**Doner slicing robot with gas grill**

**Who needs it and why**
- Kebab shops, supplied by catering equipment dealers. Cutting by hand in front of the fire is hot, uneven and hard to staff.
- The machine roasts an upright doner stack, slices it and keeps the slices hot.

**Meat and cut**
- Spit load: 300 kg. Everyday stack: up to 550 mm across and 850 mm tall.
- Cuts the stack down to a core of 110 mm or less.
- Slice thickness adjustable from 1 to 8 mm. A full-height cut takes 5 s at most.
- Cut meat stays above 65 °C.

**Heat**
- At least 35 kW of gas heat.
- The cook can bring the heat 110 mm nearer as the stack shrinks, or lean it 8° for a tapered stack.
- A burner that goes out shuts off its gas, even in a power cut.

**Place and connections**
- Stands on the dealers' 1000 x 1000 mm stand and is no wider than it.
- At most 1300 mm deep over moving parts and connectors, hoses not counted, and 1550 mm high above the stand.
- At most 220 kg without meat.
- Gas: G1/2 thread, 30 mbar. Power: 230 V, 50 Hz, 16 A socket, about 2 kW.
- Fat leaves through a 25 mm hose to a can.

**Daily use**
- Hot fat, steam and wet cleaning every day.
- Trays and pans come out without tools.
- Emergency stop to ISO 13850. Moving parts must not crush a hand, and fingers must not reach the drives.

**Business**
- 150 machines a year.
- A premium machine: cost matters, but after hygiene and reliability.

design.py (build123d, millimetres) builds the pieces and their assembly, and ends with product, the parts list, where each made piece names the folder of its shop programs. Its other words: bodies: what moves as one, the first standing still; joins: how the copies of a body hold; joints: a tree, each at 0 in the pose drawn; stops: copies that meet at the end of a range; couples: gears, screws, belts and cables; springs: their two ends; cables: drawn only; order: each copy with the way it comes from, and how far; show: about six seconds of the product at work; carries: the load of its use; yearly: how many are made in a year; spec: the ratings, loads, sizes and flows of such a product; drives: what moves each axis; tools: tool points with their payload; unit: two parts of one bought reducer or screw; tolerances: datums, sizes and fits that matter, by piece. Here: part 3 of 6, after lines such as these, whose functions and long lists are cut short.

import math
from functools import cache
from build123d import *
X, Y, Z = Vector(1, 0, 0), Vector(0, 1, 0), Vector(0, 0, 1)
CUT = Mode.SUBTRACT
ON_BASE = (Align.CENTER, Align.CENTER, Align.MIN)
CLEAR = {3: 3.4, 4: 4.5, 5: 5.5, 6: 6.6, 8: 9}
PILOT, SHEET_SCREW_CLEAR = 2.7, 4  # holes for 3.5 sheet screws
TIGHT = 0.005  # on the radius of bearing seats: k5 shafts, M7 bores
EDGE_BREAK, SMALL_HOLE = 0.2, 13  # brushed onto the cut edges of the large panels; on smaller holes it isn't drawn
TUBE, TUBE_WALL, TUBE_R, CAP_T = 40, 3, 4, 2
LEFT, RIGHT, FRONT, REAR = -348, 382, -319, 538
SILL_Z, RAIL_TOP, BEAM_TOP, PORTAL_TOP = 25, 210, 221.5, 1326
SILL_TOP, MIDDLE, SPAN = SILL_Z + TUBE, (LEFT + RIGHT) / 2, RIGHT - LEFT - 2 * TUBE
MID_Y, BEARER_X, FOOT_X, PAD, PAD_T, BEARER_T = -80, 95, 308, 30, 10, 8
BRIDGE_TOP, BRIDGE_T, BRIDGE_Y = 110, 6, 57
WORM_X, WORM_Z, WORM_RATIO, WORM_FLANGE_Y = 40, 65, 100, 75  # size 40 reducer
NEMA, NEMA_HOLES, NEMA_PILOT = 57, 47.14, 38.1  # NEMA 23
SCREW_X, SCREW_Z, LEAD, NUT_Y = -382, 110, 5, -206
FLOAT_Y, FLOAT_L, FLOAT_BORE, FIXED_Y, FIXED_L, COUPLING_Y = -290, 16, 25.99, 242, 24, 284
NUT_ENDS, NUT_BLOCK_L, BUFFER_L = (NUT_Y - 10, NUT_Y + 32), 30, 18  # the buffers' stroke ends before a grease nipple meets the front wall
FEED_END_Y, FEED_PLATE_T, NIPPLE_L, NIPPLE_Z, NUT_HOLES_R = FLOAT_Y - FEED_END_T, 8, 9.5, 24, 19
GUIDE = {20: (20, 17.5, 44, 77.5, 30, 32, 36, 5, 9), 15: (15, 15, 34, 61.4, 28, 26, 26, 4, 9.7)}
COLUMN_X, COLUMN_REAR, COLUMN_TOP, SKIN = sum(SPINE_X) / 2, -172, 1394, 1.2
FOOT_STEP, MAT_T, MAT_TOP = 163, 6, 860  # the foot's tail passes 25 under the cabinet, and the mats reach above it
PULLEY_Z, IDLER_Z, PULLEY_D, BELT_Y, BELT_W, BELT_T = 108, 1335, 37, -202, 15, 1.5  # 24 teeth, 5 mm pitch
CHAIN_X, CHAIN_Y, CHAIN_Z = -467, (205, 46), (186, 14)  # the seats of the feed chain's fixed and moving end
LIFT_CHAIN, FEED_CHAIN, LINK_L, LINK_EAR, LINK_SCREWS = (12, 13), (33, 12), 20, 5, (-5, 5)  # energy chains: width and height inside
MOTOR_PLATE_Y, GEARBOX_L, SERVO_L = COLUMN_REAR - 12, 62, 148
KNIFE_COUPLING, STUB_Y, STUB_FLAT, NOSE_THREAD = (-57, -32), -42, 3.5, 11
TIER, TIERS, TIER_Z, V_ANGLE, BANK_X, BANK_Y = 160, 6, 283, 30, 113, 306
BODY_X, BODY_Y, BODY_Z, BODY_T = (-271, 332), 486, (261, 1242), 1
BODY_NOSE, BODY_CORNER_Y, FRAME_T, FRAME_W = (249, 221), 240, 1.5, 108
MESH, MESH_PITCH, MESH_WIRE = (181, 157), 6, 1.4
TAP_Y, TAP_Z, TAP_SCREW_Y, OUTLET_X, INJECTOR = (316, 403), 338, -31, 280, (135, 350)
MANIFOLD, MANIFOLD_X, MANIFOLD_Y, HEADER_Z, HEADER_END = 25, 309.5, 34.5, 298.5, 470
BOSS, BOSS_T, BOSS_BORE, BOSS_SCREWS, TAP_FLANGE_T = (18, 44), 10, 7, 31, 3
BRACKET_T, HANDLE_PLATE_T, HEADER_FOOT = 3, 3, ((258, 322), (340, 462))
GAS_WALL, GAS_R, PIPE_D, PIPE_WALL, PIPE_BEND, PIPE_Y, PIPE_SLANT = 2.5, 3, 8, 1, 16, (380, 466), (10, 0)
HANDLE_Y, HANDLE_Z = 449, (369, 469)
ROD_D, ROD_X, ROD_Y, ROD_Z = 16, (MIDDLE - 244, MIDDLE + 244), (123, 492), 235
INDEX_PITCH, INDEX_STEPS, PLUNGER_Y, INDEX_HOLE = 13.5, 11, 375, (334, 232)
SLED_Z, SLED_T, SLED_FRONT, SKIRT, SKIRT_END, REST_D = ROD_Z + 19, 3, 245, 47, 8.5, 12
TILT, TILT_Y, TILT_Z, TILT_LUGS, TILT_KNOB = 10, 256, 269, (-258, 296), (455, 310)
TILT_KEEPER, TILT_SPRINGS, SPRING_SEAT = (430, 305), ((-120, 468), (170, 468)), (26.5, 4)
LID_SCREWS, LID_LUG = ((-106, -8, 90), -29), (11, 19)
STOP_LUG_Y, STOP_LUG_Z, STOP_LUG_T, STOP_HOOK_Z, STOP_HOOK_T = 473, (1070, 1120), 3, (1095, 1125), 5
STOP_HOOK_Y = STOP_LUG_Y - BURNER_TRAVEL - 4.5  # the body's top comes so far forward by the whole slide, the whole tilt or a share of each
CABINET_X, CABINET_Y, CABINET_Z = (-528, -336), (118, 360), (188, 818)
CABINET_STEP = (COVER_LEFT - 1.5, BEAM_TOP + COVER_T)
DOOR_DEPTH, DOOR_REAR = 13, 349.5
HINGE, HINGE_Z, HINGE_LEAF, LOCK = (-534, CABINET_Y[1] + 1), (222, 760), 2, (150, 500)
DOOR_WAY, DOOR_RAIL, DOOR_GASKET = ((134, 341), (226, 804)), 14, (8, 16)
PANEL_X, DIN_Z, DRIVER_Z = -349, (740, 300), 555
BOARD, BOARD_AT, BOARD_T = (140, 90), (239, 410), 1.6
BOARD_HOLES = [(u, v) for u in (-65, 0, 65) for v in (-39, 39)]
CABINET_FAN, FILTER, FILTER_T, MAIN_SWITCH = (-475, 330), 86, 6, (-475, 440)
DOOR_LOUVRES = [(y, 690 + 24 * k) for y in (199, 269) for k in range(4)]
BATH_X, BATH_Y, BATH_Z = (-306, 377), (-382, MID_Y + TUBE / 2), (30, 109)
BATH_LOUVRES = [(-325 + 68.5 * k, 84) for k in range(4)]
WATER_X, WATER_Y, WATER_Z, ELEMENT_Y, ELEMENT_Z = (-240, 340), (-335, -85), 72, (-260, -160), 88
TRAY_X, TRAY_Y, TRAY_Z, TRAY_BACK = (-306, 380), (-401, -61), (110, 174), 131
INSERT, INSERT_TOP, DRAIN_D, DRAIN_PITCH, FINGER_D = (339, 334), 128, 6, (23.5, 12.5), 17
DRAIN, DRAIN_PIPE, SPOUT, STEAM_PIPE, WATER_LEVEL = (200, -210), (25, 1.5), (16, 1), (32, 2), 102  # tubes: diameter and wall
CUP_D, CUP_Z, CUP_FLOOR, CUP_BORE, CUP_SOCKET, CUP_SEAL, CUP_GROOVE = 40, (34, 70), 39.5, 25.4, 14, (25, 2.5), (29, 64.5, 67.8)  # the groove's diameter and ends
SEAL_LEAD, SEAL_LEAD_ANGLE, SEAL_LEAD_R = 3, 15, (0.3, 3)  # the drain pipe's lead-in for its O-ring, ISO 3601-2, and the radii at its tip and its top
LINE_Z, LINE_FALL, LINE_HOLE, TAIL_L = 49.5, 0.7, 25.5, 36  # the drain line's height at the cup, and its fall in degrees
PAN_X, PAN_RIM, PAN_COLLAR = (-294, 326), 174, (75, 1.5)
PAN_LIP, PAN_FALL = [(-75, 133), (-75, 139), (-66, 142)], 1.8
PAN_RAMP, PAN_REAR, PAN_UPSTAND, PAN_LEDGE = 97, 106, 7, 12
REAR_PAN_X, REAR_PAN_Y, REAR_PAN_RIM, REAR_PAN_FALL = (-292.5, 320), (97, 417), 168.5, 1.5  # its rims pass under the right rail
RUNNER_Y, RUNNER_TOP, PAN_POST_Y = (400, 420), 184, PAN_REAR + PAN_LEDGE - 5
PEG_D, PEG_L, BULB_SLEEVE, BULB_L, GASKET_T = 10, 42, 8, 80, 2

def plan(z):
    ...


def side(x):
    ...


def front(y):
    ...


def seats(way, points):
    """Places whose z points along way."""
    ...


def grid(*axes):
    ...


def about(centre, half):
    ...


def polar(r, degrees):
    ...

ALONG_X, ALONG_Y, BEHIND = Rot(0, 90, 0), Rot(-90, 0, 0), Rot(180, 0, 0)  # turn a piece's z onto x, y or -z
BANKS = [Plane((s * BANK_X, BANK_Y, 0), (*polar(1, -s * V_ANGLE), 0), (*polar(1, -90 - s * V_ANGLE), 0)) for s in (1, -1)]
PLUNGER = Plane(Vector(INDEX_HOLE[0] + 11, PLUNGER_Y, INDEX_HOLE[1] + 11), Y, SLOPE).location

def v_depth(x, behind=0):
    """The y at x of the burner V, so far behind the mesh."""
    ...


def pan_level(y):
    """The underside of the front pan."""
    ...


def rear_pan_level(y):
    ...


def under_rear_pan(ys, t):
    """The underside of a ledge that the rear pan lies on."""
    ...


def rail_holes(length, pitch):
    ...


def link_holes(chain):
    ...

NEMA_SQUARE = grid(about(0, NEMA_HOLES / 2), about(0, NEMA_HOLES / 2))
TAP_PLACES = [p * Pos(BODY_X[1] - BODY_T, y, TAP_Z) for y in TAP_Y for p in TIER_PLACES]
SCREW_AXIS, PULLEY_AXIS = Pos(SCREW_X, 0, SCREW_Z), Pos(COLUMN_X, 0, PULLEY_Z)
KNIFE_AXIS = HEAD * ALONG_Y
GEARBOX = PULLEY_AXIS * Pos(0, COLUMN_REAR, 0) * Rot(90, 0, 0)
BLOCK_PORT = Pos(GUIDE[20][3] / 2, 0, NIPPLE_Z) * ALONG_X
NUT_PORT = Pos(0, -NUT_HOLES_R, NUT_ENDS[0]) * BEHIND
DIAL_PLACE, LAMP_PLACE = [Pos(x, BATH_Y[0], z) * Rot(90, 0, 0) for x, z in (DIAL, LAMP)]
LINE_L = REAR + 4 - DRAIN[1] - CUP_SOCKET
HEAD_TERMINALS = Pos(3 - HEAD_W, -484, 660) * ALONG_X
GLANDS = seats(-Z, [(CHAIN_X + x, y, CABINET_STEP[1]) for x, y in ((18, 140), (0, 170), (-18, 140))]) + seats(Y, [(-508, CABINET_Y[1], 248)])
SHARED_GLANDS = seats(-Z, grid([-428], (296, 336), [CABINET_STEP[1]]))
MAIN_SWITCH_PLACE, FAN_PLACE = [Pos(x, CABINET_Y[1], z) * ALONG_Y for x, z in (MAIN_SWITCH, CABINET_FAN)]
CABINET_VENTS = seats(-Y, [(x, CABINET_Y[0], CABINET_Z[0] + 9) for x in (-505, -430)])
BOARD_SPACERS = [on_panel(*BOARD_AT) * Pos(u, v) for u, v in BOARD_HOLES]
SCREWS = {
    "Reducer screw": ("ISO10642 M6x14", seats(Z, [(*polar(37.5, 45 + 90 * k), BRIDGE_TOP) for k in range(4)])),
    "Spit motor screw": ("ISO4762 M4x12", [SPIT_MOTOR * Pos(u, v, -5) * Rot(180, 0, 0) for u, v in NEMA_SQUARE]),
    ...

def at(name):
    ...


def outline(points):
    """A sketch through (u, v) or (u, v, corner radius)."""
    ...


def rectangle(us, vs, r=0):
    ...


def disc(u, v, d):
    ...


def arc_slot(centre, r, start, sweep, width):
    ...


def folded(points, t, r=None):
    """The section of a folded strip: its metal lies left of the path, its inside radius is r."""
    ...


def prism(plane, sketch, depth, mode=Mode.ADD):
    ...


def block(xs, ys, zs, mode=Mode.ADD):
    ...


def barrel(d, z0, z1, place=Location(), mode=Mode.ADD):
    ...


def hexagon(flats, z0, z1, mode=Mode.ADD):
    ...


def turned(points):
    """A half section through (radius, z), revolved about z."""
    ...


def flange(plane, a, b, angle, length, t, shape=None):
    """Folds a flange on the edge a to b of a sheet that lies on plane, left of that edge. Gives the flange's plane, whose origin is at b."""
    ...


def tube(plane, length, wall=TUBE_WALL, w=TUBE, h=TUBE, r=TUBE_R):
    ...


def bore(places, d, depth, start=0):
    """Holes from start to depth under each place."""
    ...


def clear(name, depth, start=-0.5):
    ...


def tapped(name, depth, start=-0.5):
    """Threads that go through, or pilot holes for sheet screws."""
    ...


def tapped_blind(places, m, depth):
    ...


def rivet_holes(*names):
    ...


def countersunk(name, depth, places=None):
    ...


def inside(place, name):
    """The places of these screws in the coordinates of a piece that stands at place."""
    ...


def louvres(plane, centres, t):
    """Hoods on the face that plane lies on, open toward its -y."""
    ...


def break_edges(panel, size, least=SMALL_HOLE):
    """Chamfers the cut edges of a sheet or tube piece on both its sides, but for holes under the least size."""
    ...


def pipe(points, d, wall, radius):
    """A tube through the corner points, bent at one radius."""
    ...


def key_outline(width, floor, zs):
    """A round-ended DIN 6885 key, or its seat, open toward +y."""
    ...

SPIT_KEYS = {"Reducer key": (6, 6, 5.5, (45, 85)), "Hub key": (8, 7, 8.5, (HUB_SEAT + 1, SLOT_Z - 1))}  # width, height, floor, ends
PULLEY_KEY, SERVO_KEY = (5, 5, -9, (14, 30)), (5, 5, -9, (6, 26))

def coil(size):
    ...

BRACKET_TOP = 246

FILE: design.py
def rod_ear(x, corners):
    with BuildPart() as ear:
        prism(front(0), outline([(x, ROD_Z + 14), *corners, (x, ROD_Z - 14)]), 3)
        prism(front(0), disc(x, ROD_Z, 28), 3)
        bore(seats(Y, [(x, 0, ROD_Z)]), CLEAR[6], 3)
    return ear.part


@cache
def make_right_ear():
    return rod_ear(ROD_X[1], [(sum(INDEX_HOLE) - z, z) for z in (BRACKET_TOP, RAIL_TOP)])


@cache
def make_left_ear():
    x = LEFT + TUBE
    return rod_ear(ROD_X[0], [(x + 32, BRACKET_TOP), (x, BRACKET_TOP - 32), (x, 188), (x + 12, 188), (x + 50, ROD_Z - 16)])


@cache
def make_guide_rod():
    with BuildPart() as rod:
        length = ROD_Y[1] - ROD_Y[0]
        Cylinder(ROD_D / 2, length, align=ON_BASE)
        tapped_blind([Pos(0, 0, length), Rot(180, 0, 0)], 6, 16)
    return rod.part


def make_burner_carriage(edge_break=EDGE_BREAK):
    """The right edge folds down as the skirt with the plunger, the left one up as the tilt quadrant."""
    with BuildPart() as sled:
        t, deck = SLED_T, plan(SLED_Z)
        x0, x1, y1 = BODY_X[0] + t - 0.2, BODY_X[1] - 3.4, BODY_Y
        prism(deck, outline([(x0, SLED_FRONT), (-236, SLED_FRONT), (0, v_depth(0, 9), 20), (236, SLED_FRONT), (x1, SLED_FRONT), (x1, y1),
                             (x1 - 20, y1), (x1 - 30, y1 + 9), (x0 + 14, y1 + 9), (x0 + 8, y1), (x0, y1)]), t)
        skirt, run = flange(deck, (x1, SLED_FRONT + 2 * t), (x1, y1), -45, SKIRT, t), y1 - SLED_FRONT - 2 * t
        flange(skirt, (run, 5), (run, SKIRT), -90, SKIRT_END, t, [(0, 0), (SKIRT - 5, 0), (SKIRT - 5, SKIRT_END), (SKIRT_END, SKIRT_END)])
        flange(deck, (x0, y1), (x0, y1 - 86), 90, 104, t, [(0, 0), (86, 0), (86, 104, 8), (0, 104, 8)])
        for y, z in (TILT_KNOB, TILT_KEEPER):
            radius, start = math.hypot(y - TILT_Y, z - TILT_Z), math.degrees(math.atan2(z - TILT_Z, y - TILT_Y))
            prism(side(BODY_X[0]), arc_slot((TILT_Y, TILT_Z), radius, start + 0.07, TILT - 0.14, 8.5), -5, CUT)
        clear("Bush screw", 4)
        bore([PLUNGER], 12, 4, -1)
        break_edges(sled, edge_break)
    return sled.part


def tilt_lug(foot, d):
    with BuildPart() as lug:
        tip = -math.copysign(9, foot)
        prism(side(0), outline([(-9, foot), (9, foot), (9, tip, 8), (-9, tip, 8)]), 6)
        barrel(d, 0, 6, ALONG_X, CUT)
    return lug.part


@cache
def make_carriage_lug():
    return tilt_lug(SLED_Z + SLED_T - TILT_Z, 8)


@cache
def make_body_lug():
    return tilt_lug(TIER_Z - 3 - TILT_Z, 8.2)


@cache
def make_burner_rest():
    with BuildPart() as rest:
        Cylinder(REST_D / 2, TIER_Z - 3 - SLED_Z - SLED_T, align=ON_BASE)
    return rest.part


def make_tilt_nut():
    """Takes the clamp knob, and the keeper that holds the body on its pins and ends the tilt when the knob is out."""
    with BuildPart() as nut:
        prism(side(BODY_X[0] + BODY_T), rectangle((TILT_KEEPER[0] - 12, TILT_KNOB[0] + 16), about(TILT_KNOB[1], 16), 4), 10)
        for place, d in ((TILT_KNOB, 8), (TILT_KEEPER, 6)):
            bore(seats(-X, [(BODY_X[0], *place)]), d, 12)
    return nut.part


def make_stop_hook():
    """Stands out from the portal and catches the lug on the burner, so that slide and tilt together can't bring it into the robot's way."""
    with BuildPart() as hook:
        x, y = LEFT + TUBE, STOP_HOOK_Y - STOP_HOOK_T
        prism(plan(STOP_HOOK_Z[0]), folded([(x, REAR - 6), (x, y), (BODY_X[0] - 2 * STOP_LUG_T, y)], STOP_HOOK_T, 6.5), STOP_HOOK_Z[1] - STOP_HOOK_Z[0])
    return hook.part


def make_stop_lug():
    """Welded to the left wall, beside its stiff rear corner."""
    with BuildPart() as lug:
        x, y = BODY_X[0], STOP_LUG_Y + STOP_LUG_T
        prism(plan(STOP_LUG_Z[0]), folded([(x, y - 45), (x, y), (x - 24, y)], STOP_LUG_T), STOP_LUG_Z[1] - STOP_LUG_Z[0])
    return lug.part


# The pair bears 31 of the 48 N m that the upright body's weight puts on its hinge
TILT_SPRING_SIZE = {"wire": 2.2, "outer": 32, "active_coils": 4.5, "free_length": 66, "fitted_length": TIER_Z - 3 - SLED_Z - SLED_T}


@cache
def make_tilt_spring():
    return coil(TILT_SPRING_SIZE)


@cache
def make_spring_seat():
    with BuildPart() as seat:
        Cylinder(SPRING_SEAT[0] / 2, SPRING_SEAT[1], align=ON_BASE)
    return seat.part


# ---------------------------------------------------------------- burner body

def make_burner_floor():
    with BuildPart() as floor:
        x0, x1, y1 = BODY_X[0] + BODY_T, BODY_X[1] - BODY_T, BODY_Y - BODY_T
        prism(plan(TIER_Z - 3), outline([(x0, v_depth(238, FRAME_T)), (-238, v_depth(238, FRAME_T)), (0, v_depth(0, FRAME_T)), (238, v_depth(238, FRAME_T)),
                                         (BODY_NOSE[0] + 4, BODY_NOSE[1] + 12), (BODY_NOSE[0] + 4, BODY_NOSE[1] + 2), (x1, BODY_CORNER_Y + 0.85, 2), (x1, y1, 2), (x0, y1, 2)]), 3)
        for x in range(-220, 260, 60):  # air for the burners
            prism(plan(TIER_Z - 3), rectangle((x, x + 40), (390, 450), 6), 3, CUT)
        tapped("Header screw", 7)
    return floor.part


@cache
def make_burner_frame():
    """One leg of the V: y is up, z faces the spit."""
    with BuildPart() as frame:
        face, top = plan(-FRAME_T), BODY_Z[1] - 2 * FRAME_T
        prism(face, rectangle(about(0, FRAME_W), (BODY_Z[0] + 1, top)), FRAME_T)
        w = 2 * FRAME_W
        flange(face, (FRAME_W, top), (-FRAME_W, top), -90, 39, FRAME_T, [(0, 0), (w, 0), (w, 6), (w + 6, 12), (w + 6, 39), (-6, 39), (-6, 12), (0, 6)])
        for k in range(TIERS):
            prism(face, rectangle((-83, 83), (TIER_Z + TIER * k + 8, TIER_Z + TIER * k + 134), 3), FRAME_T, CUT)
        bore(inside(BANKS[0].location, "Burner screw")[:2 * TIERS], CLEAR[4], 3)
        bore(inside(BANKS[0].location, "Lid screw")[:3] + inside(BANKS[1].location, "Lid screw")[3:6], PILOT, 3)
    return frame.part


@cache
def make_lid_lug():
    """Spot welded to a wall; the lid's screw takes one hole or the other."""
    with BuildPart() as lug:
        prism(side(-8), folded([(LID_LUG[1] + 6, 0), (0, 0), (0, -14)], 1.5), 16)
        bore([Pos(0, y) for y in LID_LUG], PILOT, 1.5)
    return lug.part


def make_centre_strip(edge_break=EDGE_BREAK):
    with BuildPart() as strip:
        edge = BANK_X - polar(MESH[0] / 2 + 0.5, V_ANGLE)[0]
        prism(plan(BODY_Z[0] + 1), folded([(x, v_depth(x)) for x in (edge, 11, -11, -edge)], BODY_T), BODY_Z[1] - BODY_Z[0] - 1)
        break_edges(strip, edge_break)
    return strip.part


WING = (MESH[0] / 2 + 0.5, 153)


@cache
def make_heat_wing(edge_break=EDGE_BREAK):
    """Carries the V on outward; turned end for end, it fits the other side."""
    with BuildPart() as wing:
        face, half = plan(0), (BODY_Z[1] - BODY_Z[0]) / 2 - 2.5
        prism(face, rectangle(WING, about(0, half)), BODY_T)
        tab = [(0, 0), (20, 0), (20, 12, 6), (0, 12, 6)]
        for a, b in (((WING[1] - 20, -half), (WING[1], -half)), ((WING[1], half), (WING[1] - 20, half))):
            bore([flange(face, a, b, 90, 12, BODY_T, tab).location * Pos(10, 6, BODY_T)], 3, 2)
        break_edges(wing, edge_break)
    return wing.part


@cache
def make_drip_hook():
    with BuildPart() as hook:
        low = BODY_Z[0] + 1
        prism(side(-10), folded([(low, 0), (low + 20, 0), (low + 20, 13), (low + 66, 13)], BODY_T), 20)
        fillet(hook.edges().filter_by(Axis.Z).group_by(Axis.Y)[-1], 9)
    return hook.part

def make_left_wall(edge_break=EDGE_BREAK):
    with BuildPart() as wall:
        prism(plan(BODY_Z[0]), folded([(BODY_X[0] + 22, BODY_Y), (BODY_X[0], BODY_Y), (BODY_X[0], 233)], BODY_T), BODY_Z[1] - BODY_Z[0] - 1)
        tapped("Lid side screw", 3)
        tapped("Back screw", 3)
        for place, d in ((TILT_KNOB, 8), (TILT_KEEPER, 6)):
            bore(seats(-X, [(BODY_X[0], *place)]), CLEAR[d], 2)
        break_edges(wall, edge_break)
    return wall.part


def make_right_wall(edge_break=EDGE_BREAK):
    with BuildPart() as wall:
        x = BODY_X[1]
        prism(plan(BODY_Z[0]), folded([BODY_NOSE, (x, BODY_CORNER_Y), (x, BODY_Y), (x - 21, BODY_Y)], BODY_T), BODY_Z[1] - BODY_Z[0] - 1)
        bore([p * ALONG_X for p in TAP_PLACES], 12, 1, -2)
        clear("Tap screw", 2)
        clear("Handle screw", 5)
        tapped("Lid side screw", 3)
        tapped("Back screw", 3)
        break_edges(wall, edge_break)
    return wall.part


def make_handle_plate():
    with BuildPart() as plate:
        prism(side(BODY_X[1] - BODY_T), rectangle(about(HANDLE_Y, 29), (HANDLE_Z[0] - 40, HANDLE_Z[1] + 40), 6), -HANDLE_PLATE_T)
        clear("Handle screw", 4)
    return plate.part


def make_burner_lid(edge_break=EDGE_BREAK):
    with BuildPart() as lid:
        t, top = BODY_T, plan(BODY_Z[1])
        x0, x1, y1 = BODY_X[0] + t, BODY_X[1] - t, BODY_Y - 2 * t
        prism(top, outline([(x0, 220), (-252, 222), (-11, v_depth(11, -t)), (11, v_depth(11, -t)), (BODY_NOSE[0] - 2, v_depth(BODY_NOSE[0] - 2, -t)), BODY_NOSE,
                            (x1, BODY_CORNER_Y), (x1, y1), (x0, y1)]), t)
        flange(top, (x0, y1), (x0, 220), -90, 15, t, [(0, 0), (y1 - 220, 0), (y1 - 220, 15), (0, 15, 10)])
        flange(top, (x1, BODY_CORNER_Y), (x1, y1), -90, 15, t, [(0, 0), (y1 - BODY_CORNER_Y, 0), (y1 - BODY_CORNER_Y, 15, 10), (0, 15)])
        flange(top, (x1 - 24, y1), (x0 + 26, y1), -90, 16, t)
        for s, bank in zip((1, -1), BANKS):  # a slotted brim over each wing
            brim = Plane(bank.location * Pos(0, BODY_Z[1]) * ALONG_Y)
            prism(brim, rectangle(sorted((s * 95, s * WING[1])), (-8, 0)), t)
            prism(brim, rectangle(sorted((s * 104, s * 126)), (-1.5, 0)), t, CUT)
        clear("Lid screw", 2)
        clear("Lid side screw", 2)
        bore(at("Back screw")[-2:], PILOT, 3)
        break_edges(lid, edge_break)
    return lid.part


GAS_INLET = (MANIFOLD_X - 11, HEADER_Z)


def make_burner_back(edge_break=EDGE_BREAK):
    with BuildPart() as back:
        face = front(BODY_Y)
        prism(face, rectangle(BODY_X, BODY_Z, 2), -BODY_T)
        for x in range(-220, 260, 60):  # flue slots
            prism(face, rectangle((x, x + 40), (1200, 1212), 5), -BODY_T, CUT)
        prism(face, disc(*GAS_INLET, 24), -BODY_T, CUT)
        clear("Back screw", 2)
        break_edges(back, edge_break)
    return back.part


@cache
def make_heat_baffle():
    with BuildPart() as baffle:
        half, depth = 115, 12
        prism(plan(0), folded([(half + 14, 0), (half, 0), (half, -depth), (-half, -depth), (-half, 0), (-half - 14, 0)], 0.8), 860)
    return baffle.part


MANIFOLD_Z = HEADER_Z + MANIFOLD / 2
MANIFOLD_L = TAP_Z + TIER * (TIERS - 1) + 25 - MANIFOLD_Z


@cache
def make_manifold():
    with BuildPart() as manifold:
        tube(plan(0), MANIFOLD_L, GAS_WALL, MANIFOLD, MANIFOLD, GAS_R)
        bore(seats(-Y, [(0, -MANIFOLD / 2, TAP_Z + TIER * k - MANIFOLD_Z) for k in range(TIERS)]), BOSS_BORE + 1, 4)
    return manifold.part


@cache
def make_tap_boss():
    """A pad, welded all round onto the manifold. The tap's flange is screwed to it over an O-ring; the screws' holes are blind."""
    with BuildPart() as boss:
        prism(plan(0), rectangle(about(0, BOSS[0] / 2), about(0, BOSS[1] / 2), 4), -BOSS_T)
        bore([Location()], BOSS_BORE, BOSS_T)
        tapped_blind([Pos(0, v) for v in about(0, BOSS_SCREWS / 2)], 4, 6.2)
    return boss.part


HEADER_Y = TAP_Y[0] + MANIFOLD_Y - MANIFOLD / 2
HEADER_W = 40


def make_gas_header():
    with BuildPart() as header:
        tube(Plane((MANIFOLD_X + (MANIFOLD - HEADER_W) / 2 + 3, HEADER_Y, HEADER_Z), X, Y), HEADER_END - HEADER_Y, GAS_WALL, HEADER_W, MANIFOLD, GAS_R)
        bore(seats(Z, [(MANIFOLD_X, y + MANIFOLD_Y, MANIFOLD_Z) for y in TAP_Y]), 16, 4)
    return header.part


def make_header_foot():
    """Leads the pull and the tightening torque of the gas hose into the burner's floor."""
    with BuildPart() as foot:
        prism(plan(TIER_Z), rectangle(*HEADER_FOOT, 4), HEADER_Z - MANIFOLD / 2 - TIER_Z)
        clear("Header screw", 4)
    return foot.part


def gas_cap(w, hole=0):
    with BuildPart() as cap:
        prism(plan(0), rectangle(about(0, w / 2), about(0, MANIFOLD / 2), GAS_R), CAP_T)
        if hole:
            barrel(hole, 0, CAP_T, Pos(GAS_INLET[0] - HEADER_X, 0), CUT)
    return cap.part


HEADER_X = MANIFOLD_X + (MANIFOLD - HEADER_W) / 2 + 3


@cache
def make_manifold_cap():
    return gas_cap(MANIFOLD)


def make_header_cap():
    return gas_cap(HEADER_W)


def make_inlet_cap():
    return gas_cap(HEADER_W, 15)


G_HALF, G_HALF_PITCH, INLET_RELIEF = 20.96, 1.814, (17, 21)  # ISO 228 G1/2


def make_gas_inlet():
    with BuildPart() as nipple:
        r, (a, b) = G_HALF / 2, INLET_RELIEF
        turned([(7, 0), (r, 0), (r, a), (9, a), (9, b), (r, b), (r, 33.5), (9, 35), (7, 35)])
    return nipple.part


def gas_path(column):
    """The front taps feed the right bank, the rear taps the left one. Each end runs straight for its compression nut."""
    x, y = INJECTOR[0] * (1, -1)[column], PIPE_Y[column]
    rise = (OUTLET_X - x) * math.tan(math.radians(PIPE_SLANT[column]))
    return [(OUTLET_X, TAP_Y[column] + 16, 0), (OUTLET_X, y, 0), (x, y + rise, 0), (x, INJECTOR[1], 0)]


@cache
def make_short_gas_pipe():
    with BuildPart() as gas:
        pipe(gas_path(0), PIPE_D, PIPE_WALL, PIPE_BEND)
    return gas.part


@cache
def make_long_gas_pipe():
    with BuildPart() as gas:
        pipe(gas_path(1), PIPE_D, PIPE_WALL, PIPE_BEND)
    return gas.part


# ---------------------------------------------------------------- cabinet

def cabinet_notch():
    block((CABINET_STEP[0], CABINET_X[1]), CABINET_Y, (CABINET_Z[0], CABINET_STEP[1]), CUT)


def make_cabinet_body(edge_break=EDGE_BREAK):
    with BuildPart() as body:
        (x0, x1), (y0, y1) = CABINET_X, CABINET_Y
        prism(plan(CABINET_Z[0]), folded([(x0, DOOR_WAY[0][0]), (x0, y0), (x1, y0), (x1, y1 - SKIN)], SKIN), CABINET_Z[1] - CABINET_Z[0])
        cabinet_notch()
        bore(CABINET_VENTS, 6, 2)
        break_edges(body, edge_break)
    return body.part


def make_cabinet_back(edge_break=EDGE_BREAK):
    with BuildPart() as back:
        (x0, x1), y1 = CABINET_X, CABINET_Y[1]
        prism(plan(CABINET_Z[0]), folded([(x1, y1), (x0, y1), (x0, DOOR_WAY[0][1])], SKIN), CABINET_Z[1] - CABINET_Z[0])
        cabinet_notch()
        for (x, z), d in ((CABINET_FAN, 76), (MAIN_SWITCH, 22.3)):
            bore(seats(Y, [(x, y1, z)]), d, 2)
        bore(GLANDS[3:], 20.3, 2)
        clear("Cabinet fan screw", 10)
        rivet_holes("Hinge")
        break_edges(back, edge_break)
    return back.part


def make_cabinet_top(edge_break=EDGE_BREAK):
    with BuildPart() as top:
        prism(plan(CABINET_Z[1]), rectangle(CABINET_X, CABINET_Y, 2.4), SKIN)
        break_edges(top, edge_break)
    return top.part


def make_cabinet_floor():
    """The walls reach down past it, as a skirt round the glands."""
    with BuildPart() as floor:
        (x0, x1), (y0, y1) = CABINET_X, CABINET_Y
        prism(plan(CABINET_STEP[1]), rectangle((x0 + SKIN, x1 - SKIN), (y0 + SKIN, y1 - SKIN), 2), 3)
        clear("Cabinet screw", 4)
        bore(GLANDS[:3], 20.3, 4)
        bore(SHARED_GLANDS, 25.3, 4)
    return floor.part


def make_chain_bracket():
    """Hangs under the cabinet and holds the feed chain's fixed end."""
    with BuildPart() as bracket:
        (x0, x1), top = about(CHAIN_X, 36), CABINET_STEP[1]
        prism(front(CHAIN_Y[0] + LINK_L / 2), folded([(x0, top), (x0, CHAIN_Z[0]), (x1, CHAIN_Z[0]), (x1, top)], 3), LINK_L)
        tapped("Feed chain screw", 9)
    return bracket.part


@cache
def make_door_rail():
    """Two of them close the frame that the door's gasket bears on."""
    with BuildPart() as rail:
        prism(side(CABINET_X[0]), rectangle(DOOR_WAY[0], (0, DOOR_RAIL)), SKIN)
    return rail.part


def make_mounting_plate():
    with BuildPart() as plate:
        wall, (y0, y1) = CABINET_X[1] - SKIN, CABINET_Y
        prism(plan(255), folded([(wall, y1 - 14), (PANEL_X, y1 - 14), (PANEL_X, y0 + 14), (wall, y0 + 14)], 2), 553)
        rivet_holes("DIN rail", "Driver")
        bore(BOARD_SPACERS, 4.2, 3)
    return plate.part


def make_cabinet_door(edge_break=EDGE_BREAK):
    with BuildPart() as door:
        t, x = SKIN, CABINET_X[0] - DOOR_DEPTH
        (y0, y1), (z0, z1) = (CABINET_Y[0] + 2 * t, DOOR_REAR - 2 * t), (CABINET_Z[0] + 4 + 2 * t, CABINET_Z[1] - t)
        face = side(x)
        prism(face, rectangle((y0, y1), (z0, z1)), t)
        corners = [(y0, z0), (y1, z0), (y1, z1), (y0, z1)]
        for a, b in zip(corners, corners[1:] + corners[:1]):
            flange(face, a, b, 90, DOOR_DEPTH - 2 * t - 0.3, t)
        bore(seats(-X, [(x, *LOCK)]), 19.2, 2)
        louvres(Plane((x, 0, 0), -Y, -X), [(-y, z) for y, z in DOOR_LOUVRES], t)
        break_edges(door, edge_break)
    return door.part


def make_filter_grille():
    with BuildPart() as grille:
        prism(plan(0), rectangle(about(0, FILTER / 2), about(0, FILTER / 2), 5), 2)
        for k in range(-3, 4):
            prism(plan(0), rectangle((-29, 29), about(9 * k, 3), 2), 2, CUT)
        bore(inside(FAN_PLACE * Pos(0, 0, FILTER_T), "Cabinet fan screw"), CLEAR[4], 2)
    return grille.part


def make_control_board():
    with BuildPart() as board:
        prism(plan(0), rectangle(about(0, BOARD[0] / 2), about(0, BOARD[1] / 2)), BOARD_T)
        bore([Pos(u, v, BOARD_T) for u, v in BOARD_HOLES], 3.2, BOARD_T)
    return board.part


# ---------------------------------------------------------------- bath, tray and drip pan

DIAL_TICKS, TICK = [(polar(30, a), a) for a in (0, 90, 180, 270)], (4, 1.5)


def make_bath_housing(edge_break=EDGE_BREAK):
    with BuildPart() as housing:
        (x0, x1), (y0, y1) = BATH_X, BATH_Y
        prism(plan(BATH_Z[0]), folded([(x0, y1), (x0, y0), (x1, y0), (x1, y1)], 1), BATH_Z[1] - BATH_Z[0])
        block(BATH_X, (FRONT - 0.5, y1), (BATH_Z[0], SILL_TOP), CUT)
        bore([DIAL_PLACE], 10.3, 2)
        bore([LAMP_PLACE], 10.3, 2)
        louvres(side(x1), BATH_LOUVRES, 1)
        break_edges(housing, edge_break)
        for place, angle in DIAL_TICKS:
            prism(Plane(DIAL_PLACE * Pos(*place) * Rot(0, 0, angle)), rectangle(about(0, TICK[0] / 2), about(0, TICK[1] / 2)), -0.2, CUT)
    return housing.part


BATH_GROMMET = (-270, 87)


def make_bath_back(edge_break=EDGE_BREAK):
    with BuildPart() as back:
        face = front(BATH_Y[1])
        prism(face, rectangle(BATH_X, (SILL_TOP + 0.5, BATH_Z[1])), -1)
        for p in at("Bath screw"):
            prism(face, rectangle(about(p.position.X, 20), (SILL_Z + 8, SILL_TOP + 8), 4), -1)
        prism(face, disc(*BATH_GROMMET, 14), -1, CUT)
        clear("Bath screw", 2)
        break_edges(back, edge_break)
    return back.part


def make_bath_floor():
    """Shuts the room of the bath's terminals from below."""
    with BuildPart() as floor:
        (x0, x1), low, riser = BATH_X, BATH_Z[0] + 1, FRONT - 1.5
        prism(side(x0 + 2), folded([(BATH_Y[0] + 2, low), (riser, low), (riser, SILL_TOP), (BATH_Y[1] - 1, SILL_TOP)], 1), x1 - x0 - 4)
        bore(seats(Z, grid((-200, 0, 150), [BATH_Y[0] + 30], [low + 1])), 6, 1)  # drains
        bore([Pos(*DRAIN, SILL_TOP + 1)], CUP_D + 2, 1)
    return floor.part


def make_bulb_sleeve():
    """Holds the thermostat's bulb against the water pan."""
    with BuildPart() as sleeve:
        tube(side(0), BULB_L, 1, BULB_SLEEVE, BULB_SLEEVE, 1.5)
    return sleeve.part


def make_bath_deck():
    with BuildPart() as deck:
        prism(plan(BATH_Z[1]), rectangle(BATH_X, (BATH_Y[0], BATH_Y[1] + 1), 2), 1)
        prism(plan(BATH_Z[1]), rectangle((WATER_X[0] + 1, WATER_X[1] - 1), (WATER_Y[0] + 1, WATER_Y[1] - 1), 2), 1, CUT)
    return deck.part


def trough(xs, ys, z, tops):
    """Front wall, floor and back wall in one fold; two flat ends are seam welded on."""
    prism(side(xs[0] + 1), folded([(ys[0], tops[0]), (ys[0], z), (ys[1], z), (ys[1], tops[1])], 1), xs[1] - xs[0] - 2)


def trough_end(ys, zs, holes=(), edge_break=0):
    with BuildPart() as end:
        prism(side(0), outline([(ys[0], zs[1]), (ys[0], zs[0], 2), (ys[1], zs[0], 2), (ys[1], zs[1])]), 1)
        for y, z, d in holes:
            prism(side(0), disc(y, z, d), 1, CUT)
        break_edges(end, edge_break)
    return end.part


def stub_pipe(size, length):
    with BuildPart() as stub:
        Cylinder(size[0] / 2, length, align=ON_BASE)
        Cylinder(size[0] / 2 - size[1], length, align=ON_BASE, mode=CUT)
    return stub.part


def make_water_pan():
    with BuildPart() as pan:
        trough(WATER_X, WATER_Y, WATER_Z, (BATH_Z[1], BATH_Z[1]))
        bore([Pos(*DRAIN, WATER_Z + 1)], DRAIN_PIPE[0] + 0.2, 1)
    return pan.part


def make_water_pan_end():
    return trough_end(WATER_Y, (WATER_Z, BATH_Z[1]))


def make_element_end():
    return trough_end(WATER_Y, (WATER_Z, BATH_Z[1]), [(y, ELEMENT_Z, 12.3) for y in ELEMENT_Y])


DRAIN_Z, SPOUT_Z = 60, WATER_LEVEL + 2
STEAM_PIPES = grid((WATER_X[0] + 2 + STEAM_PIPE[0] / 2, WATER_X[1] - 2 - STEAM_PIPE[0] / 2), [WATER_Y[0] + 2 + STEAM_PIPE[0] / 2])


def make_drain_pipe():
    """Plugs into the drain cup as the bath is let down; its coned end opens the O-ring, which is wetted with food grease.
    The standpipe in its mouth is the bath's overflow; pulled out, it empties the bath."""
    with BuildPart() as drain:
        (d, wall), length, (tip_r, blend_r) = DRAIN_PIPE, WATER_Z + 1 - DRAIN_Z, SEAL_LEAD_R
        r, taper = d / 2, SEAL_LEAD * math.tan(math.radians(SEAL_LEAD_ANGLE))
        turned([(r - wall, 0), (r - taper, 0, tip_r), (r, SEAL_LEAD, blend_r), (r, length), (r - wall, length)])
    return drain.part


def make_drain_cup():
    """The elbow under the bath, with an O-ring for the drain pipe. It is tacked to the drain line with the bath in place."""
    with BuildPart() as cup:
        r, bore_r, (low, top), (groove, z0, z1) = CUP_D / 2, CUP_BORE / 2, CUP_Z, CUP_GROOVE
        turned([(0, low), (r, low), (r, top), (bore_r + 0.8, top), (bore_r, top - 0.8), (bore_r, z1), (groove / 2, z1), (groove / 2, z0), (bore_r, z0), (bore_r, CUP_FLOOR), (0, CUP_FLOOR)])
        outlet = Pos(0, 0, LINE_Z) * ALONG_Y
        barrel(DRAIN_PIPE[0] - 2 * DRAIN_PIPE[1], 0, CUP_D, outlet, CUT)
        barrel(LINE_HOLE, CUP_SOCKET, CUP_D, outlet, CUT)
    return cup.part


def make_drain_line():
    """Falls through two cross tubes to the back of the frame, and is straight, so that a brush goes through."""
    return stub_pipe(DRAIN_PIPE, LINE_L)


def make_tray(edge_break=EDGE_BREAK):
    """Its floor keeps the fat out of the bath."""
    with BuildPart() as tray:
        trough(TRAY_X, TRAY_Y, TRAY_Z[0], (TRAY_Z[1], TRAY_BACK))
        bore([Pos(*DRAIN, TRAY_Z[0] + 1)], SPOUT[0] + 0.2, 1)
        bore([Pos(*p, TRAY_Z[0] + 1) for p in STEAM_PIPES], STEAM_PIPE[0] + 0.2, 1)
        break_edges(tray, edge_break)
    return tray.part


@cache
def make_tray_side(edge_break=EDGE_BREAK):
    return trough_end(TRAY_Y, TRAY_Z, edge_break=edge_break)


def make_tray_spout():
    """Pours the fat into the standpipe."""
    return stub_pipe(SPOUT, TRAY_Z[0] + 1 - SPOUT_Z)


@cache
def make_steam_pipe():
    """Lets the steam up under the inserts; its lower end stands in a corner of the deck's opening and locates the tray."""
    return stub_pipe(STEAM_PIPE, INSERT_TOP - 4 - SPOUT_Z)


DRAIN_COLUMNS, DRAIN_ROWS = 14, 25
FINGER_HOLES = [(x, 0) for x in about(0, DRAIN_PITCH[0] * (DRAIN_COLUMNS - 1) / 2)]
DRAIN_HOLES = [p for j in range(DRAIN_ROWS) for i in range(DRAIN_COLUMNS - j % 2)
               if (p := (DRAIN_PITCH[0] * (i - (DRAIN_COLUMNS - 1 - j % 2) / 2), DRAIN_PITCH[1] * (j - DRAIN_ROWS // 2))) not in FINGER_HOLES]


@cache
def make_tray_insert(edge_break=EDGE_BREAK):
    (x0, x1), (y0, y1), face = about(0, INSERT[0] / 2), about(0, INSERT[1] / 2 - 2), plan(-1)
    holes = [Pos(*p) * Wire.make_circle(d / 2) for d, places in ((DRAIN_D, DRAIN_HOLES), (FINGER_D, FINGER_HOLES)) for p in places]
    with BuildPart() as legs:
        flange(face, (x0, y0), (x1, y0), -90, INSERT_TOP - TRAY_Z[0] - 3, 1)
        flange(face, (x1, y1), (x0, y1), -90, INSERT_TOP - TRAY_Z[0] - 3, 1)
    with BuildPart() as insert:
        add(Solid.extrude(Face(rectangle((x0, x1), (y0, y1)).wire(), holes), -Z), clean=False)
        add(legs.part)
        break_edges(insert, edge_break, least=0)
    return insert.part


def make_drip_pan(edge_break=EDGE_BREAK):
    """The front pan ends before the burner's slide, so that it lifts straight off the spit's shaft."""
    with BuildPart() as pan:
        ledge = under_rear_pan((PAN_REAR, PAN_REAR + PAN_LEDGE), 1)
        prism(side(PAN_X[0]), folded([*PAN_LIP, (PAN_RAMP, pan_level(PAN_RAMP)), *ledge], 1), PAN_X[1] - PAN_X[0])
        bore(seats((0, *polar(1, PAN_FALL - 90)), [(0, 0, pan_level(0))]), PAN_COLLAR[0] + 0.2, 2, -2)
        break_edges(pan, edge_break)
    return pan.part


def pan_side_outline(end):
    start = PAN_LIP[-1][0] + 1
    return [(start, pan_level(start) + 1), (end, pan_level(end) + 1), (end, PAN_RIM), (start, PAN_RIM)]


def make_right_pan_side(edge_break=EDGE_BREAK):
    """Ends short, to let the rear pan pass."""
    with BuildPart() as wall:
        corners = pan_side_outline(REAR_PAN_Y[0] - 7)
        prism(side(PAN_X[1] - 1), outline([*corners[:2], *[(*p, 3) for p in corners[2:]]]), 1)
        break_edges(wall, edge_break)
    return wall.part


def make_left_pan_side(edge_break=EDGE_BREAK):
    """Runs up the ramp, as the rear pan's stop."""
    with BuildPart() as wall:
        (*foot, _, corner), end = pan_side_outline(PAN_RAMP - 1), PAN_REAR - 0.5
        prism(side(PAN_X[0]), outline([*foot, (end, rear_pan_level(end)), (end, PAN_RIM), corner]), 1)
        flange(side(PAN_X[0]), (end, PAN_RIM), corner, -45, 13, 1)
        break_edges(wall, edge_break)
    return wall.part


def make_pan_collar():
    """Locates the pan on the spit's housing, clear of the hub's skirt."""
    return stub_pipe(PAN_COLLAR, 18)


def make_rear_pan(edge_break=EDGE_BREAK):
    """Laps over the front pan, and slides out to the right from under the burner."""
    with BuildPart() as pan:
        (y0, y1), x0, x1 = REAR_PAN_Y, REAR_PAN_X[0] + 2, REAR_PAN_X[1] - 2
        floor, length = Plane((0, y0, rear_pan_level(y0)), X, (0, *polar(1, 90 + REAR_PAN_FALL))), y1 - y0
        fore, aft = [REAR_PAN_RIM - rear_pan_level(y) - 2 for y in REAR_PAN_Y]
        prism(floor, rectangle((x0, x1), (0, length)), 1)
        flange(floor, (x1, 0), (x1, length), 90, aft, 1, [(0, 0), (length, 0), (length, fore, 3), (0, aft, 3)])
        flange(floor, (x0, length), (x0, 0), 90, aft, 1, [(0, 0), (length, 0), (length, aft, 3), (0, fore, 3)])
        flange(floor, (x0 + 2, 0), (x1 - 2, 0), -45, 5, 1)
        break_edges(pan, edge_break)
    return pan.part


def make_pan_runner(edge_break=EDGE_BREAK):
    """Carries the rear pan's back edge, and closes the floor behind it."""
    with BuildPart() as runner:
        t, y1, wall = 1.5, RUNNER_Y[1], REAR - TUBE - 1.5
        ledge = under_rear_pan(RUNNER_Y, t)
        prism(side(PAN_X[0]), folded([*ledge, (y1, RUNNER_TOP), (wall, RUNNER_TOP), (wall, RUNNER_TOP - 12)], t), PAN_X[1] - PAN_X[0])
        break_edges(runner, edge_break)
    return runner.part


# ---------------------------------------------------------------- bought parts

@cache
def make_screw(standard):
    kind, size = standard.split()
    d, length = (float(v) for v in size.strip("M").split("x"))
    key = {3: 2.5, 4: 3, 5: 4, 6: 5, 8: 6}.get(d)
    with BuildPart() as screw:
        shank = [(0, -length), (0.38 * d, -length), (d / 2, 0.12 * d - length)]
        if kind == "ISO4762":
            r = {3: 5.5, 4: 7, 5: 8.5, 6: 10, 8: 13}[d] / 2
            turned([*shank, (d / 2, 0), (r, 0), (r, 0.9 * d), (0.9 * r, d), (0, d)])
            hexagon(key, 0.45 * d, d, CUT)
        elif kind == "ISO7380":
            r, h = 0.95 * d, 0.55 * d
            turned([*shank, (d / 2, 0), (r, 0), (r, 0.15 * h), (0.85 * r, 0.55 * h), (0.45 * r, h), (0, h)])
            hexagon(0.62 * d, 0.4 * h, h, CUT)
        elif kind == "ISO10642":
            turned([*shank, (d / 2, -0.62 * d), (1.12 * d, 0), (0, 0)])
            hexagon(0.62 * d, -0.4 * d, 0, CUT)
        elif kind == "ISO4026":
            turned([*shank, (d / 2, 0), (0, 0)])
            hexagon(d / 2, -0.39 * d, 0, CUT)
        else:
            r, h = 0.94 * d, 0.8 * d
            tip = [(0, -length), (0.1 * d, -length), (d / 2, 0.8 * d - length)] if kind == "TAPPING" else shank
            turned([*tip, (d / 2, 0), (r, 0), (r, 0.5 * h), (0.62 * r, h), (0, h)])
            for u, v in ((0.45, 0.11), (0.11, 0.45)):
                block(about(0, u * d), about(0, v * d), (0.45 * h, h), CUT)
    return screw.part


def screws(name):
    return [p * make_screw(SCREWS[name][0]) for p in at(name)]


@cache
def make_ring(inner, outer, width):
    """Seals, shims, buffers and round nuts."""
    with BuildPart() as ring:
        Cylinder(outer / 2, width, align=ON_BASE)
        Cylinder(inner / 2, width, align=ON_BASE, mode=CUT)
    return ring.part


BEARINGS = {"6000": (10, 26, 8), "6002": (15, 32, 9), "6006": (30, 55, 13), "32006": (30, 55, 17), "7001": (12, 28, 8)}


def make_inner_ring(name):
    d, outer, width = BEARINGS[name]
    return make_ring(d, d + 0.32 * (outer - d), width)


def make_outer_ring(name):
    d, outer, width = BEARINGS[name]
    return make_ring(d + 0.32 * (outer - d) + 0.1, outer, width)


@cache
def make_nut(d, flats, height):
    with BuildPart() as nut:
        hexagon(flats, 0, height)
        barrel(d, 0, height, mode=CUT)
    return nut.part


@cache
def make_dowel(d, length):
    with BuildPart() as dowel:
        turned([(0, 0), (0.4 * d, 0), (d / 2, 0.1 * d), (d / 2, length - 0.1 * d), (0.4 * d, length), (0, length)])
    return dowel.part


@cache
def make_circlip(inner, outer, thickness, gap):
    with BuildPart() as clip:
        Cylinder(outer / 2, thickness, align=ON_BASE)
        Cylinder(inner / 2, thickness, align=ON_BASE, mode=CUT)
        block((0, outer), about(0, gap / 2), (0, thickness), CUT)
    return clip.part


def make_key(name):
    width, height, floor, ends = SPIT_KEYS[name]
    with BuildPart() as key:
        extrude(key_outline(width, floor, ends), amount=height, dir=Y)
    return key.part


@cache
def make_levelling_foot():
    with BuildPart() as foot:
        turned([(0, 0), (20, 0), (20, 4), (9, 8), (5, 8), (5, 42), (0, 42)])
        hexagon(14, 8, SILL_Z - PAD_T - 2)
    return foot.part


@cache
def make_buffer(d, height, stud, stud_length):
    with BuildPart() as buffer:
        turned([(0, -stud_length), (stud / 2, -stud_length), (stud / 2, 0), (d / 2, 0), (d / 2, height - 1), (d / 2 - 1, height), (0, height)])
    return buffer.part


def rail_section(size, play=0):
    w, h = GUIDE[size][0] / 2 + play, GUIDE[size][1] + play
    half = [(w, 0), (w, 0.35 * h), (w - 1.5, 0.45 * h), (w - 1.5, 0.6 * h), (w, 0.7 * h), (w, h)]
    return outline(half + [(-u, v) for u, v in half[::-1]])


@cache
def make_guide_rail(size, length, pitch):
    with BuildPart() as rail:
        prism(side(0), rail_section(size), length)
        holes = [Pos(u, 0, GUIDE[size][8]) for u in rail_holes(length, pitch)]
        bore(holes, CLEAR[GUIDE[size][7]], GUIDE[size][8])
        bore(holes, 1.9 * GUIDE[size][7], 0, -10)
    return rail.part


def block_holes(size):
    _, _, _, _, top, across, along, _, _ = GUIDE[size]
    return grid(about(0, along / 2), about(0, across / 2), [top])


@cache
def make_guide_block(size):
    _, _, width, length, top, _, _, m, _ = GUIDE[size]
    with BuildPart() as guide:
        block(about(0, length / 2), about(0, width / 2), (4.5, top - 0.6))
        block(about(0, length / 3), about(0, width / 2), (4.5, top))
        prism(side(-length / 2), rail_section(size, 0.03), length, CUT)
        bore(seats(Z, block_holes(size)), m, m + 2)
        if size == 20:
            bore([BLOCK_PORT], 6, 6)
    return guide.part


@cache
def make_grease_nipple():
    """DIN 71412 A, M6."""
    with BuildPart() as nipple:
        turned([(0, -5), (3, -5), (3, 0), (2.4, 0), (2.4, 5), (3.25, 6.5), (3.25, 7.5), (2, NIPPLE_L), (0, NIPPLE_L)])
        hexagon(7, 0, 3)
    return nipple.part


def make_ball_screw():
    with BuildPart() as screw:
        seat = FIXED_Y + FIXED_L - 16
        turned([(0, FLOAT_Y + 2), (5 + TIGHT / 2, FLOAT_Y + 2), (5 + TIGHT / 2, FLOAT_Y + 12), (7.5, FLOAT_Y + 12), (8, FLOAT_Y + 13), (8, seat), (6, seat), (6, seat + 27), (5, seat + 27), (5, seat + 47), (0, seat + 47)])
    return screw.part


def make_ball_nut():
    with BuildPart() as nut:
        turned([(8.03, NUT_ENDS[0]), (24, NUT_ENDS[0]), (24, NUT_Y), (14, NUT_Y), (14, NUT_ENDS[1]), (8.03, NUT_ENDS[1])])
        block((-20, 20), (-30, 30), NUT_ENDS, Mode.INTERSECT)
        bore(inside(SCREW_AXIS * ALONG_Y, "Ball nut screw"), CLEAR[5], 10)
        bore([NUT_PORT], 6, 6)
    return nut.part


def make_coupling():
    with BuildPart() as coupling:
        turned([(5, 0), (12.5, 0), (12.5, 11), (10.5, 11), (10.5, 23), (12.5, 23), (12.5, 34), (4, 34), (4, 17), (5, 17)])
        bore(inside(SCREW_AXIS * ALONG_Y * Pos(0, 0, COUPLING_Y), "Coupling set screw"), 4, 8, -4)
    return coupling.part


def make_knife_coupling():
    with BuildPart() as coupling:
        turned([(4, KNIFE_COUPLING[0]), (10, KNIFE_COUPLING[0]), (10, KNIFE_COUPLING[1]), (4, KNIFE_COUPLING[1])])
        bore(inside(KNIFE_AXIS, "Spindle set screw"), 4, 7, -1)
    return coupling.part


@cache
def make_nema_motor(length):
    """The face is at z = 0 and the shaft points up."""
    with BuildPart() as motor:
        half = NEMA / 2
        prism(plan(-length), rectangle(about(0, half), about(0, half), 5), length)
        bore(seats(Z, [(u, v, -5) for u, v in NEMA_SQUARE]), 12, length)
        bore(seats(Z, [(u, v, 0) for u, v in NEMA_SQUARE]), CLEAR[4], 5)
        barrel(NEMA_PILOT, 0, 1.6)
        barrel(8.06, -length + 25, 1.6, mode=CUT)
        barrel(36.1, -length + 30, -12, mode=CUT)
    return motor.part


@cache
def make_nema_rotor(length):
    with BuildPart() as rotor:
        turned([(0, -length + 25.1), (4, -length + 25.1), (4, -length + 30.1), (18, -length + 30.1), (18, -12.1), (4, -12.1), (4, 21), (0, 21)])
        block((-5, 5), (-5, -3.5), (5, 21), CUT)
    return rotor.part


def make_servo_motor():
    with BuildPart() as motor:
        prism(plan(-SERVO_L), rectangle((-30, 30), (-30, 30), 4), SERVO_L)
        corners = [(*polar(35, 45 + 90 * k), 0) for k in range(4)]
        bore(seats(Z, corners), 13, SERVO_L, 6)
        bore(seats(Z, corners), CLEAR[5], 6)
        barrel(50, 0, 3)
        block((-8, 8), (-46, -30), (-70, -35))  # angled plug
        barrel(14.06, -105, 3, mode=CUT)
        barrel(32.1, -85, -15, mode=CUT)
    return motor.part

def make_servo_rotor():
    with BuildPart() as rotor:
        turned([(0, -104.9), (7, -104.9), (7, -84.9), (16, -84.9), (16, -15.1), (7, -15.1), (7, 28), (0, 28)])
        width, height, top, ends = SERVO_KEY
        extrude(key_outline(width, top, ends), amount=height, dir=Y)
    return rotor.part


def make_lift_gearbox():
    with BuildPart() as case:
        barrel(60, -GEARBOX_L, 0)
        prism(plan(-GEARBOX_L), rectangle((-30, 30), (-30, 30), 3), 16)
        barrel(39.98, 0, 3)
        barrel(50.02, -GEARBOX_L, 3.5 - GEARBOX_L, mode=CUT)
        barrel(24.06, -GEARBOX_L, -28, mode=CUT)
        barrel(40.06, -28, -12, mode=CUT)
        barrel(14.06, -12, 3, mode=CUT)
        bore([Pos(*polar(26, 45 + 90 * k)) for k in range(4)], 5, 10)
        bore([Pos(*polar(35, 45 + 90 * k), -GEARBOX_L) * Rot(180, 0, 0) for k in range(4)], 5, 10)
        bore(inside(GEARBOX, "Servo set screw"), 6, 2, -20)
    return case.part


def make_gearbox_sun():
    with BuildPart() as sun:
        turned([(7, 4 - GEARBOX_L), (12, 4 - GEARBOX_L), (12, -28.4), (0, -28.4), (0, 29 - GEARBOX_L), (7, 29 - GEARBOX_L)])
        block(about(0, SERVO_KEY[0] / 2), (-9.3, 0), (4 - GEARBOX_L, 29 - GEARBOX_L), CUT)
        bore(inside(GEARBOX, "Servo set screw"), 4, 6, -2)
    return sun.part


def make_gearbox_output():
    with BuildPart() as output:
        turned([(0, -27.9), (20, -27.9), (20, -12.1), (7, -12.1), (7, 36), (0, 36)])
        width, height, top, ends = PULLEY_KEY
        extrude(key_outline(width, top, ends), amount=height, dir=Y)
    return output.part


def make_lift_pulley():
    with BuildPart() as pulley:
        r = PULLEY_D / 2
        turned([(7, -9.5), (22, -9.5), (22, -8.5), (r, -8.5), (r, 8.5), (22, 8.5), (22, 9.5), (7, 9.5)])
        barrel(5, 0, 25, Rot(90, 0, 0), CUT)
        block(about(0, PULLEY_KEY[0] / 2), (0, 9.3), (-9.5, 9.5), CUT)
    return pulley.part


def make_idler():
    """Two 6000 bearings sit against its shoulder; spacers hold them in the fork."""
    with BuildPart() as idler:
        r = PULLEY_D / 2
        turned([(11, -9.5), (22, -9.5), (22, -8.5), (r, -8.5), (r, 8.5), (22, 8.5), (22, 9.5), (13.4, 9.5), (13 - TIGHT, 9.1), (13 - TIGHT, -8), (11, -8)])
    return idler.part


def make_lift_belt():
    """An open length, threaded through the fork; its two ends are drawn joined."""
    with BuildPart() as belt:
        with BuildSketch():
            with Locations((0, (IDLER_Z - PULLEY_Z) / 2)):
                SlotCenterToCenter(IDLER_Z - PULLEY_Z, PULLEY_D + 2 * BELT_T, rotation=90)
                SlotCenterToCenter(IDLER_Z - PULLEY_Z, PULLEY_D, rotation=90, mode=CUT)
        extrude(amount=BELT_W / 2, both=True)
    return belt.part


def make_spit_reducer():
    with BuildPart() as case:
        top, worm = BRIDGE_TOP - BRIDGE_T, Pos(WORM_X, 0, WORM_Z) * ALONG_Y
        prism(plan(top - 74), rectangle((-50, 71), (-50, 50), 8), 70)
        barrel(88, top - 78, top)
        barrel(44, 50, WORM_FLANGE_Y - 9, worm)
        block(about(WORM_X, 30), (WORM_FLANGE_Y - 9, WORM_FLANGE_Y), about(WORM_Z, 30))
        barrel(30.06, top - 78, top, mode=CUT)
        barrel(64.1, WORM_Z - 10.1, WORM_Z + 10.1, mode=CUT)
        barrel(20.06, -40.1, WORM_FLANGE_Y, worm, CUT)
        barrel(NEMA_PILOT + 0.04, WORM_FLANGE_Y - 2, WORM_FLANGE_Y, worm, CUT)
        bore(at("Reducer screw"), 6, 16)
        bore(at("Spit motor screw"), 4, 14)
    return case.part


def make_worm_wheel():
    with BuildPart() as wheel:
        top = BRIDGE_TOP - BRIDGE_T
        turned([(9, top - 78), (15, top - 78), (15, WORM_Z - 10), (32, WORM_Z - 10), (32, WORM_Z + 10), (15, WORM_Z + 10), (15, top), (9, top)])
        revolve(Plane.XZ * disc(WORM_X, WORM_Z, 20.2), Axis.Z, mode=CUT)
        block((-3, 3), (0, 11.8), (top - 78, top), CUT)
    return wheel.part


def make_worm():
    with BuildPart() as worm:
        barrel(20, 2.5, WORM_FLANGE_Y + 40)
        with BuildSketch(plan(2.5)):
            Circle(4)
            with Locations((0, -4.5)):
                Rectangle(10, 2, mode=CUT)
        extrude(amount=20, mode=CUT)
        barrel(8, 2.5, 5.5, mode=CUT)
    return worm.part


@cache
def make_proximity_switch(d=8, length=38):
    with BuildPart() as switch:
        barrel(d, 0, length)
        barrel(5, length, length + 4)
    return switch.part


@cache
def make_feed_chain_end():
    """The end link of an energy chain, on its seat; the cables run along y."""
    with BuildPart() as link:
        (width, height), ears = FEED_CHAIN, link_holes(FEED_CHAIN)
        block(about(0, ears[1] + 3.5), about(0, LINK_L / 2), (0, LINK_EAR))
        block(about(0, width / 2 + 1.5), about(0, LINK_L / 2), (0, LINK_EAR + height + 2))
        block(about(0, width / 2), about(0, LINK_L / 2), (LINK_EAR, LINK_EAR + height), CUT)
        bore([Pos(u, 0, LINK_EAR) for u in ears], CLEAR[3], LINK_EAR)
    return link.part


@cache
def make_lift_chain_end():
    """An open end link, screwed on through its floor; the chain hinges about x."""
    with BuildPart() as link:
        width, height = LIFT_CHAIN
        block(about(0, width / 2 + 1.5), about(0, LINK_L / 2), (0, LINK_EAR + height + 2))
        block(about(0, width / 2), about(0, LINK_L / 2), (LINK_EAR, LINK_EAR + height + 2), CUT)
        countersunk("Lift chain screw", LINK_EAR, [Pos(0, v, LINK_EAR) for v in LINK_SCREWS])
    return link.part


def make_safety_mat(edges, low):
    with BuildPart() as mat:
        prism(front(0), rectangle(edges, (low, MAT_TOP), 3), -MAT_T)
    return mat.part


def make_terminal_block():
    with BuildPart() as terminals:
        block((-11, 11), (-21, 21), (0, 3))
        block((-17, 17), (-12, 12), (0, 16))
        bore(inside(HEAD_TERMINALS, "Terminal screw"), CLEAR[3], 3)
    return terminals.part
